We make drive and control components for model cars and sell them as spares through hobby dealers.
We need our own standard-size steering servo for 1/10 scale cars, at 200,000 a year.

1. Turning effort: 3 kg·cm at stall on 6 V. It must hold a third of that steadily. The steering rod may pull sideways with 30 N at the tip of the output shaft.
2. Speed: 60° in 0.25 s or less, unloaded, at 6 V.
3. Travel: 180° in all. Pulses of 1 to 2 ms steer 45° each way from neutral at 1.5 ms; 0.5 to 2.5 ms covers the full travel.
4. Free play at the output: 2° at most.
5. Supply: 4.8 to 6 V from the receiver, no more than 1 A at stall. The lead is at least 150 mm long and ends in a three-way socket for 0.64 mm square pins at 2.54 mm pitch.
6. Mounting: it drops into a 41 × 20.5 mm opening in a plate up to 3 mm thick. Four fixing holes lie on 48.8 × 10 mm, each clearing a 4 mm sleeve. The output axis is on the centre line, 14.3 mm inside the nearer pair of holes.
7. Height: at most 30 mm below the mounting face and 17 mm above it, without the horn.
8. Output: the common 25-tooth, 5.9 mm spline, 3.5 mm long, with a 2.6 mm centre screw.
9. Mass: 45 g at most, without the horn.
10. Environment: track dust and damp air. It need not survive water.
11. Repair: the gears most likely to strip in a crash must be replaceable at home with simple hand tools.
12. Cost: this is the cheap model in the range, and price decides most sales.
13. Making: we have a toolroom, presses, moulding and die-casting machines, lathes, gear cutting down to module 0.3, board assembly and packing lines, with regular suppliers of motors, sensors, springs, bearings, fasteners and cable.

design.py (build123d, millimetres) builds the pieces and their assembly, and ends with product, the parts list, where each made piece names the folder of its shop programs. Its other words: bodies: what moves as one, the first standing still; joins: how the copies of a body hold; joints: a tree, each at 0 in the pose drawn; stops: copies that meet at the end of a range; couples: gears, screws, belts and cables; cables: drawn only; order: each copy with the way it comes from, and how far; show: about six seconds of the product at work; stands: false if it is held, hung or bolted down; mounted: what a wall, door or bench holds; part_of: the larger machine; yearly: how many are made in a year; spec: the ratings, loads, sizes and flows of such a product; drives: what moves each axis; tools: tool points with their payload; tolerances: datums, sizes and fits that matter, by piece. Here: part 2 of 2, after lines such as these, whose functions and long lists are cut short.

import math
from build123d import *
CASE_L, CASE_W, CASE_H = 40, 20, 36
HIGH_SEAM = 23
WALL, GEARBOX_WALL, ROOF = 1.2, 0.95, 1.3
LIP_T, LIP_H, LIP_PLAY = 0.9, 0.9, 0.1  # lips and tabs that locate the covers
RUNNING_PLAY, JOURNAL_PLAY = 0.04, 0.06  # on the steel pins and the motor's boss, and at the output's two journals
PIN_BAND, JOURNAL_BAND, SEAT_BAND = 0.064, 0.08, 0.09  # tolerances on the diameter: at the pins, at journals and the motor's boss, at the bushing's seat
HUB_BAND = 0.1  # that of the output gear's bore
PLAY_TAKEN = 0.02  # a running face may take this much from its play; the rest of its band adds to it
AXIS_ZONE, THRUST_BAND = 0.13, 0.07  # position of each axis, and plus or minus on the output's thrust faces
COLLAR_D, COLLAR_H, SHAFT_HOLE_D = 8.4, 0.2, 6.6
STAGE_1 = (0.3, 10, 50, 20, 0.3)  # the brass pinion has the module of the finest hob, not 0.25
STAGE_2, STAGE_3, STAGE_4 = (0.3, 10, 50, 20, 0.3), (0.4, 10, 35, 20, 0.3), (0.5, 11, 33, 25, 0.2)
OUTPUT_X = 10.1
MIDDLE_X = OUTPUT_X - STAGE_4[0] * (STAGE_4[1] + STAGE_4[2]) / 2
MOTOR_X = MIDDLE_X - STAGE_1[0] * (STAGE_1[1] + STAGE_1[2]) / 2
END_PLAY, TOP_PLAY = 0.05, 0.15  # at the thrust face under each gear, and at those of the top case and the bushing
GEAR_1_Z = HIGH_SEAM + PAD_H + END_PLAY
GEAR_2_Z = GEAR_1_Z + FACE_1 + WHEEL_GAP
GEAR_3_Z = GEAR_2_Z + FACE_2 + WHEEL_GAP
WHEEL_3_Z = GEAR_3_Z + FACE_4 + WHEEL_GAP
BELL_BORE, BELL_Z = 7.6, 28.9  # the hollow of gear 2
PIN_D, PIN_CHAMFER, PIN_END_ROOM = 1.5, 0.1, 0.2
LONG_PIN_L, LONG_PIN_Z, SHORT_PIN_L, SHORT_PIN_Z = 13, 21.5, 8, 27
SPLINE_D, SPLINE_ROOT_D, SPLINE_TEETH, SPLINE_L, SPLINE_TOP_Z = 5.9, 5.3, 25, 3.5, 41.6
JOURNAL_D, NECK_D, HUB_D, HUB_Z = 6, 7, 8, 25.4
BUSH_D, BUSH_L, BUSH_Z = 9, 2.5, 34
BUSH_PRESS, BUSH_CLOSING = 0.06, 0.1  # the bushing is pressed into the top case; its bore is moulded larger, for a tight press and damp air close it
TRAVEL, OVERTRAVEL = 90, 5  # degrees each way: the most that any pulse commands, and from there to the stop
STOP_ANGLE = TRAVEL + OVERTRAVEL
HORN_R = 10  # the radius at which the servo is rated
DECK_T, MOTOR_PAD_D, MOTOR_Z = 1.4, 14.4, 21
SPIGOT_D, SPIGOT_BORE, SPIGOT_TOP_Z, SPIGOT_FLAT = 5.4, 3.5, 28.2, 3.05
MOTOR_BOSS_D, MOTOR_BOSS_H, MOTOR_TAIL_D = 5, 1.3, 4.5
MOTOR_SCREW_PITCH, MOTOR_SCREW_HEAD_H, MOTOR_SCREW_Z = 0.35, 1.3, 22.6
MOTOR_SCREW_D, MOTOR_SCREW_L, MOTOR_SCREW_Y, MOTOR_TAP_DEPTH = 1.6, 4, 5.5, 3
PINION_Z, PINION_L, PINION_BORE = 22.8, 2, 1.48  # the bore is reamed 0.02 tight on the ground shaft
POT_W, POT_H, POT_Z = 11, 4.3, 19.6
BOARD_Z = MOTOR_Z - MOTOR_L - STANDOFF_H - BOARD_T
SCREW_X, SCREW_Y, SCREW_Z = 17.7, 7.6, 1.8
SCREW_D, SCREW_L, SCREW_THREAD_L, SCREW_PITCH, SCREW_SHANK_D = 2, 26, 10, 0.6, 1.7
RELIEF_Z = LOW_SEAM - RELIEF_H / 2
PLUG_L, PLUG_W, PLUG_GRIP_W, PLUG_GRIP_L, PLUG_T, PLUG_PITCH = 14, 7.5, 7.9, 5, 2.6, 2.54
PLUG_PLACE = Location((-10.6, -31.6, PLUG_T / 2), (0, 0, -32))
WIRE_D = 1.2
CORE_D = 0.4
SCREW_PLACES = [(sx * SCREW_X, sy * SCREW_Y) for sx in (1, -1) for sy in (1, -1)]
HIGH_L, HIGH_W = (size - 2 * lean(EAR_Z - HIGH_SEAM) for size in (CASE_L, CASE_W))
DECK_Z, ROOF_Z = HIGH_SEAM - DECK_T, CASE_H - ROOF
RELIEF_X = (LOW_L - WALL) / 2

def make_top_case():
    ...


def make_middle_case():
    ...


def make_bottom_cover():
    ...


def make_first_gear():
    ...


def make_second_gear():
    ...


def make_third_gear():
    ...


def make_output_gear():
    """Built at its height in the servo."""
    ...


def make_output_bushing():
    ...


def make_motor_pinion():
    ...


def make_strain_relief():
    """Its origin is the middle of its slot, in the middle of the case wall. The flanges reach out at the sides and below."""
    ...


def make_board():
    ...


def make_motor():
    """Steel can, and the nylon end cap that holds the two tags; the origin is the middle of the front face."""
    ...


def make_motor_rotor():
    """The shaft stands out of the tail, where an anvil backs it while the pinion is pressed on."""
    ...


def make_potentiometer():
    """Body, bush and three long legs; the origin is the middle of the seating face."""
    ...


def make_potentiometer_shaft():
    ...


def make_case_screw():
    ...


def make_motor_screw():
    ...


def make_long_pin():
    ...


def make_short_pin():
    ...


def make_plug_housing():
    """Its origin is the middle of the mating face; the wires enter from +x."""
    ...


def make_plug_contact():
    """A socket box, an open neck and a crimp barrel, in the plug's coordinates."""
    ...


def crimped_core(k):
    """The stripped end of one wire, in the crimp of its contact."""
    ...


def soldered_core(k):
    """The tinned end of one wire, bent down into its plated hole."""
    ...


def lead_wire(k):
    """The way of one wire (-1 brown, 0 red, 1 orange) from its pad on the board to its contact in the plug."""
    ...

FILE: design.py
if __name__ == "__main__":
    case_screw, motor_screw, contact = make_case_screw(), make_motor_screw(), make_plug_contact()
    assembly = Compound(children=[
        Location((0, 0, 0)) * make_middle_case(),  # Middle case-1
        Location((0, 0, 0)) * make_top_case(),  # Top case-1
        Location((0, 0, 0)) * make_bottom_cover(),  # Bottom cover-1
        Location((OUTPUT_X, 0, 0)) * make_output_gear(),  # Output gear-1
        Location((OUTPUT_X, 0, BUSH_Z)) * make_output_bushing(),  # Output bushing-1
        Location((MIDDLE_X, 0, GEAR_3_Z)) * make_third_gear(),  # Third gear-1
        Location((MOTOR_X, 0, GEAR_2_Z)) * make_second_gear(),  # Second gear-1
        Location((MIDDLE_X, 0, GEAR_1_Z)) * make_first_gear(),  # First gear-1
        Location((MIDDLE_X, 0, LONG_PIN_Z)) * make_long_pin(),  # Long pin-1
        Location((MOTOR_X, 0, SHORT_PIN_Z)) * make_short_pin(),  # Short pin-1
        Location((MOTOR_X, 0, PINION_Z)) * make_motor_pinion(),  # Motor pinion-1
        Location((MOTOR_X, 0, MOTOR_Z)) * make_motor(),  # Motor-1
        Location((MOTOR_X, 0, MOTOR_Z)) * make_motor_rotor(),  # Motor rotor-1
        *[Location((MOTOR_X, y, MOTOR_SCREW_Z)) * motor_screw for y in (MOTOR_SCREW_Y, -MOTOR_SCREW_Y)],  # Motor screw
        Location((OUTPUT_X, 0, POT_Z)) * make_potentiometer(),  # Potentiometer-1
        Location((OUTPUT_X, 0, POT_Z)) * make_potentiometer_shaft(),  # Potentiometer shaft-1
        Location((0, 0, BOARD_Z)) * make_board(),  # Board-1
        Location((RELIEF_X, 0, RELIEF_Z)) * make_strain_relief(),  # Strain relief-1
        *[Location((x, y, SCREW_Z), (180, 0, 0)) * case_screw for x, y in SCREW_PLACES],  # Case screw
        PLUG_PLACE * make_plug_housing(),  # Plug housing-1
        *[PLUG_PLACE * Location((0, k * PLUG_PITCH, 0)) * contact for k in (1, 0, -1)],  # Plug contact
    ])

MOTOR = "brushed DC motor 17 x 17 mm, 6 V, 11700 rpm, stall 1.8 mNm at 0.5 A, nylon end cap, shaft through the tail"
POTENTIOMETER = "servo potentiometer 5 kohm linear, 11 mm square, 220 degrees, long legs"
PLUG = "JR servo plug, 3-way, 2.54 mm pitch, 3 A, with tin-plated crimp sockets"
UP, DOWN = [0, 0, 1], [0, 0, -1]
GEAR_BORE_FIT, JOURNAL_BORE_FIT, HUB_FIT = ([-PLAY_TAKEN, round(band - PLAY_TAKEN, 3)] for band in (PIN_BAND, JOURNAL_BAND, HUB_BAND))
JOURNAL_FIT = [round(PLAY_TAKEN - JOURNAL_BAND, 3), PLAY_TAKEN]
SOCKET_FIT, SEAT_FIT = ([-band / 2, band / 2] for band in (PIN_BAND, SEAT_BAND))

product = {
    "name": "Standard RC steering servo, 3 kg cm",
    "yearly": 200000,
    "pieces": {
        "Top case": {"folder": "top_case", "material": "ABS", "finish": "#262626 plastic"},
        "Middle case": {"folder": "middle_case", "material": "ABS", "finish": "#262626 plastic"},
        "Bottom cover": {"folder": "bottom_cover", "material": "ABS", "finish": "#262626 plastic"},
        "Output gear": {"folder": "output_gear", "material": "acetal (POM)", "finish": "white plastic"},
        "Output bushing": {"folder": "output_bushing", "material": "PA6", "finish": "#303030 plastic"},
        "Third gear": {"folder": "third_gear", "material": "PA6-GF30", "finish": "#f0ecdf plastic"},
        "Second gear": {"folder": "second_gear", "material": "acetal (POM)", "finish": "white plastic"},
        "First gear": {"folder": "first_gear", "material": "PA6", "finish": "#f0ecdf plastic"},
        "Motor pinion": {"folder": "motor_pinion", "material": "brass C360", "finish": "brass"},
        "Strain relief": {"folder": "strain_relief", "material": "TPE", "finish": "black rubber"},
        "Board": {"folder": "board", "material": "FR4", "finish": "green plastic"},
        "Long pin": {"bought": f"hardened and ground dowel pin {PIN_D} x {LONG_PIN_L}", "material": "bearing steel 100Cr6", "finish": "steel", "grams": 0.18},
        "Short pin": {"bought": f"hardened and ground dowel pin ISO 8734 {PIN_D} x {SHORT_PIN_L}", "material": "bearing steel 100Cr6", "finish": "steel", "grams": 0.11},
        "Motor screw": {"bought": f"ISO7045 M{MOTOR_SCREW_D}x{MOTOR_SCREW_L} with locking patch"},
        "Case screw": {"bought": f"thread-forming pan head screw for plastics {SCREW_D} x {SCREW_L}, cross recess", "material": "steel", "finish": "zinc steel", "grams": 0.6,
                       "threads": [{"male": True, "d": SCREW_D, "pitch": -SCREW_PITCH, "from": [0, 0, SCREW_THREAD_L - SCREW_L], "to": [0, 0, -SCREW_L]}]},
        "Motor": {"bought": MOTOR, "material": "steel", "finish": "zinc steel", "grams": 11.5,
                  "threads": [{"male": False, "d": MOTOR_SCREW_D, "pitch": MOTOR_SCREW_PITCH, "from": [0, y, 0], "to": [0, y, -MOTOR_TAP_DEPTH]} for y in (MOTOR_SCREW_Y, -MOTOR_SCREW_Y)]},
        "Motor rotor": {"bought": MOTOR, "material": "steel", "finish": "steel", "grams": 4.5},
        "Potentiometer": {"bought": POTENTIOMETER, "material": "PBT-GF30", "finish": "black plastic", "grams": 1.2},
        "Potentiometer shaft": {"bought": POTENTIOMETER, "material": "acetal (POM)", "finish": "black plastic", "grams": 0.3},
        "Plug housing": {"bought": PLUG, "material": "PA6", "finish": "#363836 plastic", "grams": 0.2},
        "Plug contact": {"bought": PLUG, "material": "phosphor bronze", "finish": "zinc steel", "grams": 0.07},
    },
    "bodies": {
        "frame": ["Middle case-1"],
        "output": ["Output gear-1", "Potentiometer shaft-1"],
        "third gear": ["Third gear-1"],
        "second gear": ["Second gear-1"],
        "first gear": ["First gear-1"],
        "rotor": ["Motor rotor-1", "Motor pinion-1"],
    },
    # The strain relief is shut in by the case and has no join
    "joins": [
        ["Output bushing-1", "Top case-1", "press"],
        ["Long pin-1", "Middle case-1", "press"],
        ["Short pin-1", "Middle case-1", "press"],
        ["Motor pinion-1", "Motor rotor-1", "press"],
        ["Potentiometer-1", "Middle case-1", "snap"],
        ["Motor-1", "Board-1", "solder"],
        ["Potentiometer-1", "Board-1", "solder"],
    ],
    "joints": [
        {"name": "output", "type": "hinge", "on": "frame", "moves": "output", "at": [OUTPUT_X, 0, BUSH_Z], "axis": UP, "range": [-STOP_ANGLE, STOP_ANGLE]},
        {"name": "third gear", "type": "hinge", "on": "frame", "moves": "third gear", "at": [MIDDLE_X, 0, WHEEL_3_Z], "axis": UP},
        {"name": "second gear", "type": "hinge", "on": "frame", "moves": "second gear", "at": [MOTOR_X, 0, WHEEL_3_Z], "axis": UP},
        {"name": "first gear", "type": "hinge", "on": "frame", "moves": "first gear", "at": [MIDDLE_X, 0, GEAR_2_Z], "axis": UP},
        {"name": "rotor", "type": "hinge", "on": "frame", "moves": "rotor", "at": [MOTOR_X, 0, MOTOR_Z], "axis": UP},
    ],
    # The range runs from stop to stop; the controller keeps the output within TRAVEL, however long or short the pulse
    "stops": [{"joint": "output", "at": at, "between": ["Output gear-1", "Top case-1"]} for at in (-STOP_ANGLE, STOP_ANGLE)],
    "couples": [
        {"follows": "third gear", "drive": "output", "ratio": -STAGE_4[2] / STAGE_4[1], "between": ["Third gear-1", "Output gear-1"]},
        {"follows": "second gear", "drive": "third gear", "ratio": -STAGE_3[2] / STAGE_3[1], "between": ["Second gear-1", "Third gear-1"]},
        {"follows": "first gear", "drive": "second gear", "ratio": -STAGE_2[2] / STAGE_2[1], "between": ["First gear-1", "Second gear-1"]},
        {"follows": "rotor", "drive": "first gear", "ratio": -STAGE_1[2] / STAGE_1[1], "between": ["Motor pinion-1", "First gear-1"]},
    ],
    # At 6 V: 1.8 mNm x 262.5 x 0.65 = 0.31 Nm at stall, a third of it for steady work; unloaded, 11700 rpm / 262.5 = 0.22 s for 60 degrees
    "drives": [{"joint": "output", "by": ["Motor-1", "Motor rotor-1"], "rated": 0.1, "peak": 0.3, "speed": 267, "brake": False}],
    "tools": [{"on": "Output gear-1", "at": [OUTPUT_X + HORN_R, 0, SPLINE_TOP_Z], "payload_kg": 3}],
    # Rails: 4.8 to 6 V, 1 A at most, from the receiver through the red (plus) and brown (ground) wires to J1;
    #        3.3 V, 5 mA, from regulator U2 for controller U1 and the potentiometer.
    # Command: pulses on the orange wire, through R1 to U1; 1 to 2 ms steer 45 degrees each way. Without pulses U1 turns the bridge off.
    # Motor: 0.5 A at stall from the bridge Q1 to Q4 (4 A each, the upper two switched by Q5 and Q6), through its two tags soldered in the board.
    # Position sensor: the potentiometer's three legs are soldered in the board; its wiper goes to U1's converter.
    # U1 closes the loop by the program that is loaded with the board, through pad TP1 on its underside.
    # At the final test, on neutral pulses, it feels both stops and keeps them and the pulse's length: that trims potentiometer and clock.
    "cables": [{"d": WIRE_D, "finish": finish, "through": lead_wire(k)} for k, finish in ((-1, "#7d4b38 plastic"), (0, "#d8282a plastic"), (1, "#f09a1a plastic"))]
              + [{"d": CORE_D, "finish": "zinc steel", "through": core(k)} for core in (soldered_core, crimped_core) for k in (-1, 0, 1)],
    "order": [
        {"put": ["Middle case-1"]},
        {"put": ["First gear-1"], "path": [[0, 0, LIP_H - 0.1], [0, CASE_W, 0]]},
        {"put": ["Long pin-1", "Short pin-1"], "from": UP, "travel": 15},
        # The potentiometer comes at mid travel, and is pushed home by its body while the case is still empty
        {"put": ["Potentiometer-1", "Potentiometer shaft-1"], "from": DOWN, "travel": 35},
        {"group": "motor", "steps": [
            {"put": ["Motor-1", "Motor rotor-1"]},
            {"put": ["Motor pinion-1"], "from": UP, "travel": 5},
        ]},
        # The motor's plus tag, which turns its shaft clockwise, stands toward -y, over the board's square pad
        {"put": ["@motor"], "from": DOWN, "travel": 30},
        {"put": ["Motor screw-1", "Motor screw-2"], "from": UP, "travel": 15},
        {"group": "electronics", "steps": [
            {"put": ["Board-1"]},
            # The lead comes with its plug crimped on; the strain relief is pushed over its free end, and that is soldered in
            {"put": ["Plug housing-1", "Plug contact-1", "Plug contact-2", "Plug contact-3"], "from": UP, "travel": 10},
            {"put": ["Strain relief-1"], "from": [1, 0, 0], "travel": 10},
        ]},
        # The programmed board goes over the motor's tags and the potentiometer's legs, which are then soldered from below
        {"put": ["@electronics"], "from": DOWN, "travel": 10},
        # Teeth, pins and journals get silicone grease, which is no piece
        {"put": ["Second gear-1"], "from": UP, "travel": 15},
        # The output gear goes on with its lug toward the cable end
        {"put": ["Output gear-1"], "from": UP, "travel": 15},
        {"put": ["Third gear-1"], "from": UP, "travel": 20},
        {"group": "lid", "steps": [
            {"put": ["Top case-1"]},
            {"put": ["Output bushing-1"], "from": DOWN, "travel": 15},
        ]},
        {"put": ["@lid"], "from": UP, "travel": 25},
        {"put": ["Bottom cover-1"], "from": DOWN, "travel": 10},
        {"put": [f"Case screw-{k}" for k in (1, 2, 3, 4)], "from": DOWN, "travel": 30},
    ],
    "show": [
        {"move": {"output": TRAVEL}, "seconds": 1.2},
        {"move": {"output": -TRAVEL}, "seconds": 2},
        {"move": {"output": 45}, "seconds": 1.4},
        {"move": {"output": -20}, "seconds": 0.8},
        {"move": {"output": 0}, "seconds": 0.6},
    ],
    # The gear train's fits are held closer than general moulding: the tools' pins and inserts are ground to size after a trial shot
    "tolerances": {
        "Middle case": {"datums": [[0, HIGH_W / 2 - GEARBOX_WALL / 2, HIGH_SEAM], [MIDDLE_X, 0, HIGH_SEAM - 1], [OUTPUT_X + SPIGOT_D / 2, 0, SPIGOT_TOP_Z - 1]], "features": [
            {"at": [MIDDLE_X, 0, HIGH_SEAM - 1], "size": SOCKET_FIT},
            {"at": [MOTOR_X, 0, SHORT_PIN_Z + 1], "size": SOCKET_FIT, "position": AXIS_ZONE},
            {"at": [MOTOR_X - (MOTOR_BOSS_D + RUNNING_PLAY) / 2, 0, MOTOR_Z + 1], "size": JOURNAL_BORE_FIT, "position": AXIS_ZONE},
            {"at": [OUTPUT_X + SPIGOT_D / 2, 0, SPIGOT_TOP_Z - 1], "size": JOURNAL_FIT, "position": AXIS_ZONE},
            {"at": [OUTPUT_X + (SPIGOT_D + HUB_D) / 4, 0, HUB_Z - END_PLAY], "place": THRUST_BAND}]},
        "Top case": {"datums": [[0, HIGH_W / 2 - GEARBOX_WALL / 2, HIGH_SEAM], [MIDDLE_X, 0, ROOF_Z - 1], [OUTPUT_X + BUSH_D / 2, 0, BUSH_Z + 1]], "features": [
            {"at": [MIDDLE_X, 0, ROOF_Z - 1], "size": SOCKET_FIT},
            {"at": [MOTOR_X, 0, ROOF_Z], "size": SOCKET_FIT, "position": AXIS_ZONE},
            {"at": [OUTPUT_X + BUSH_D / 2, 0, BUSH_Z + 1], "size": SEAT_FIT, "position": AXIS_ZONE},
            {"at": [OUTPUT_X + (BUSH_D + SHAFT_HOLE_D) / 4, 0, BUSH_Z + BUSH_L], "place": THRUST_BAND}]},
        "Output bushing": {"features": [{"at": [0, 0, 1], "size": JOURNAL_BORE_FIT}, {"at": [-(BUSH_D + BUSH_PRESS) / 2, 0, 1], "size": SEAT_FIT}]},
        "Output gear": {"features": [{"at": [0, 0, HUB_Z + 1], "size": HUB_FIT}, {"at": [JOURNAL_D / 2, 0, BUSH_Z + 1], "size": JOURNAL_FIT}]},
        **{gear: {"features": [{"at": [0, 0, z + 1], "size": GEAR_BORE_FIT}]} for gear, z in (("First gear", 0), ("Second gear", BELL_Z - GEAR_2_Z), ("Third gear", 0))},
    },
    "part_of": "1/10 scale radio-controlled car", "stands": False, "mounted": ["Top case-1"],
    "spec": {"grams": 38, "volts": 6, "watts": 3, "loads": [
        {"joint": "output", "newton_metres": 0.3},
        {"on": "Output gear-1", "newtons": 30, "way": [0, 1, 0], "at": [OUTPUT_X, 0, SPLINE_TOP_Z]},
    ]},
}
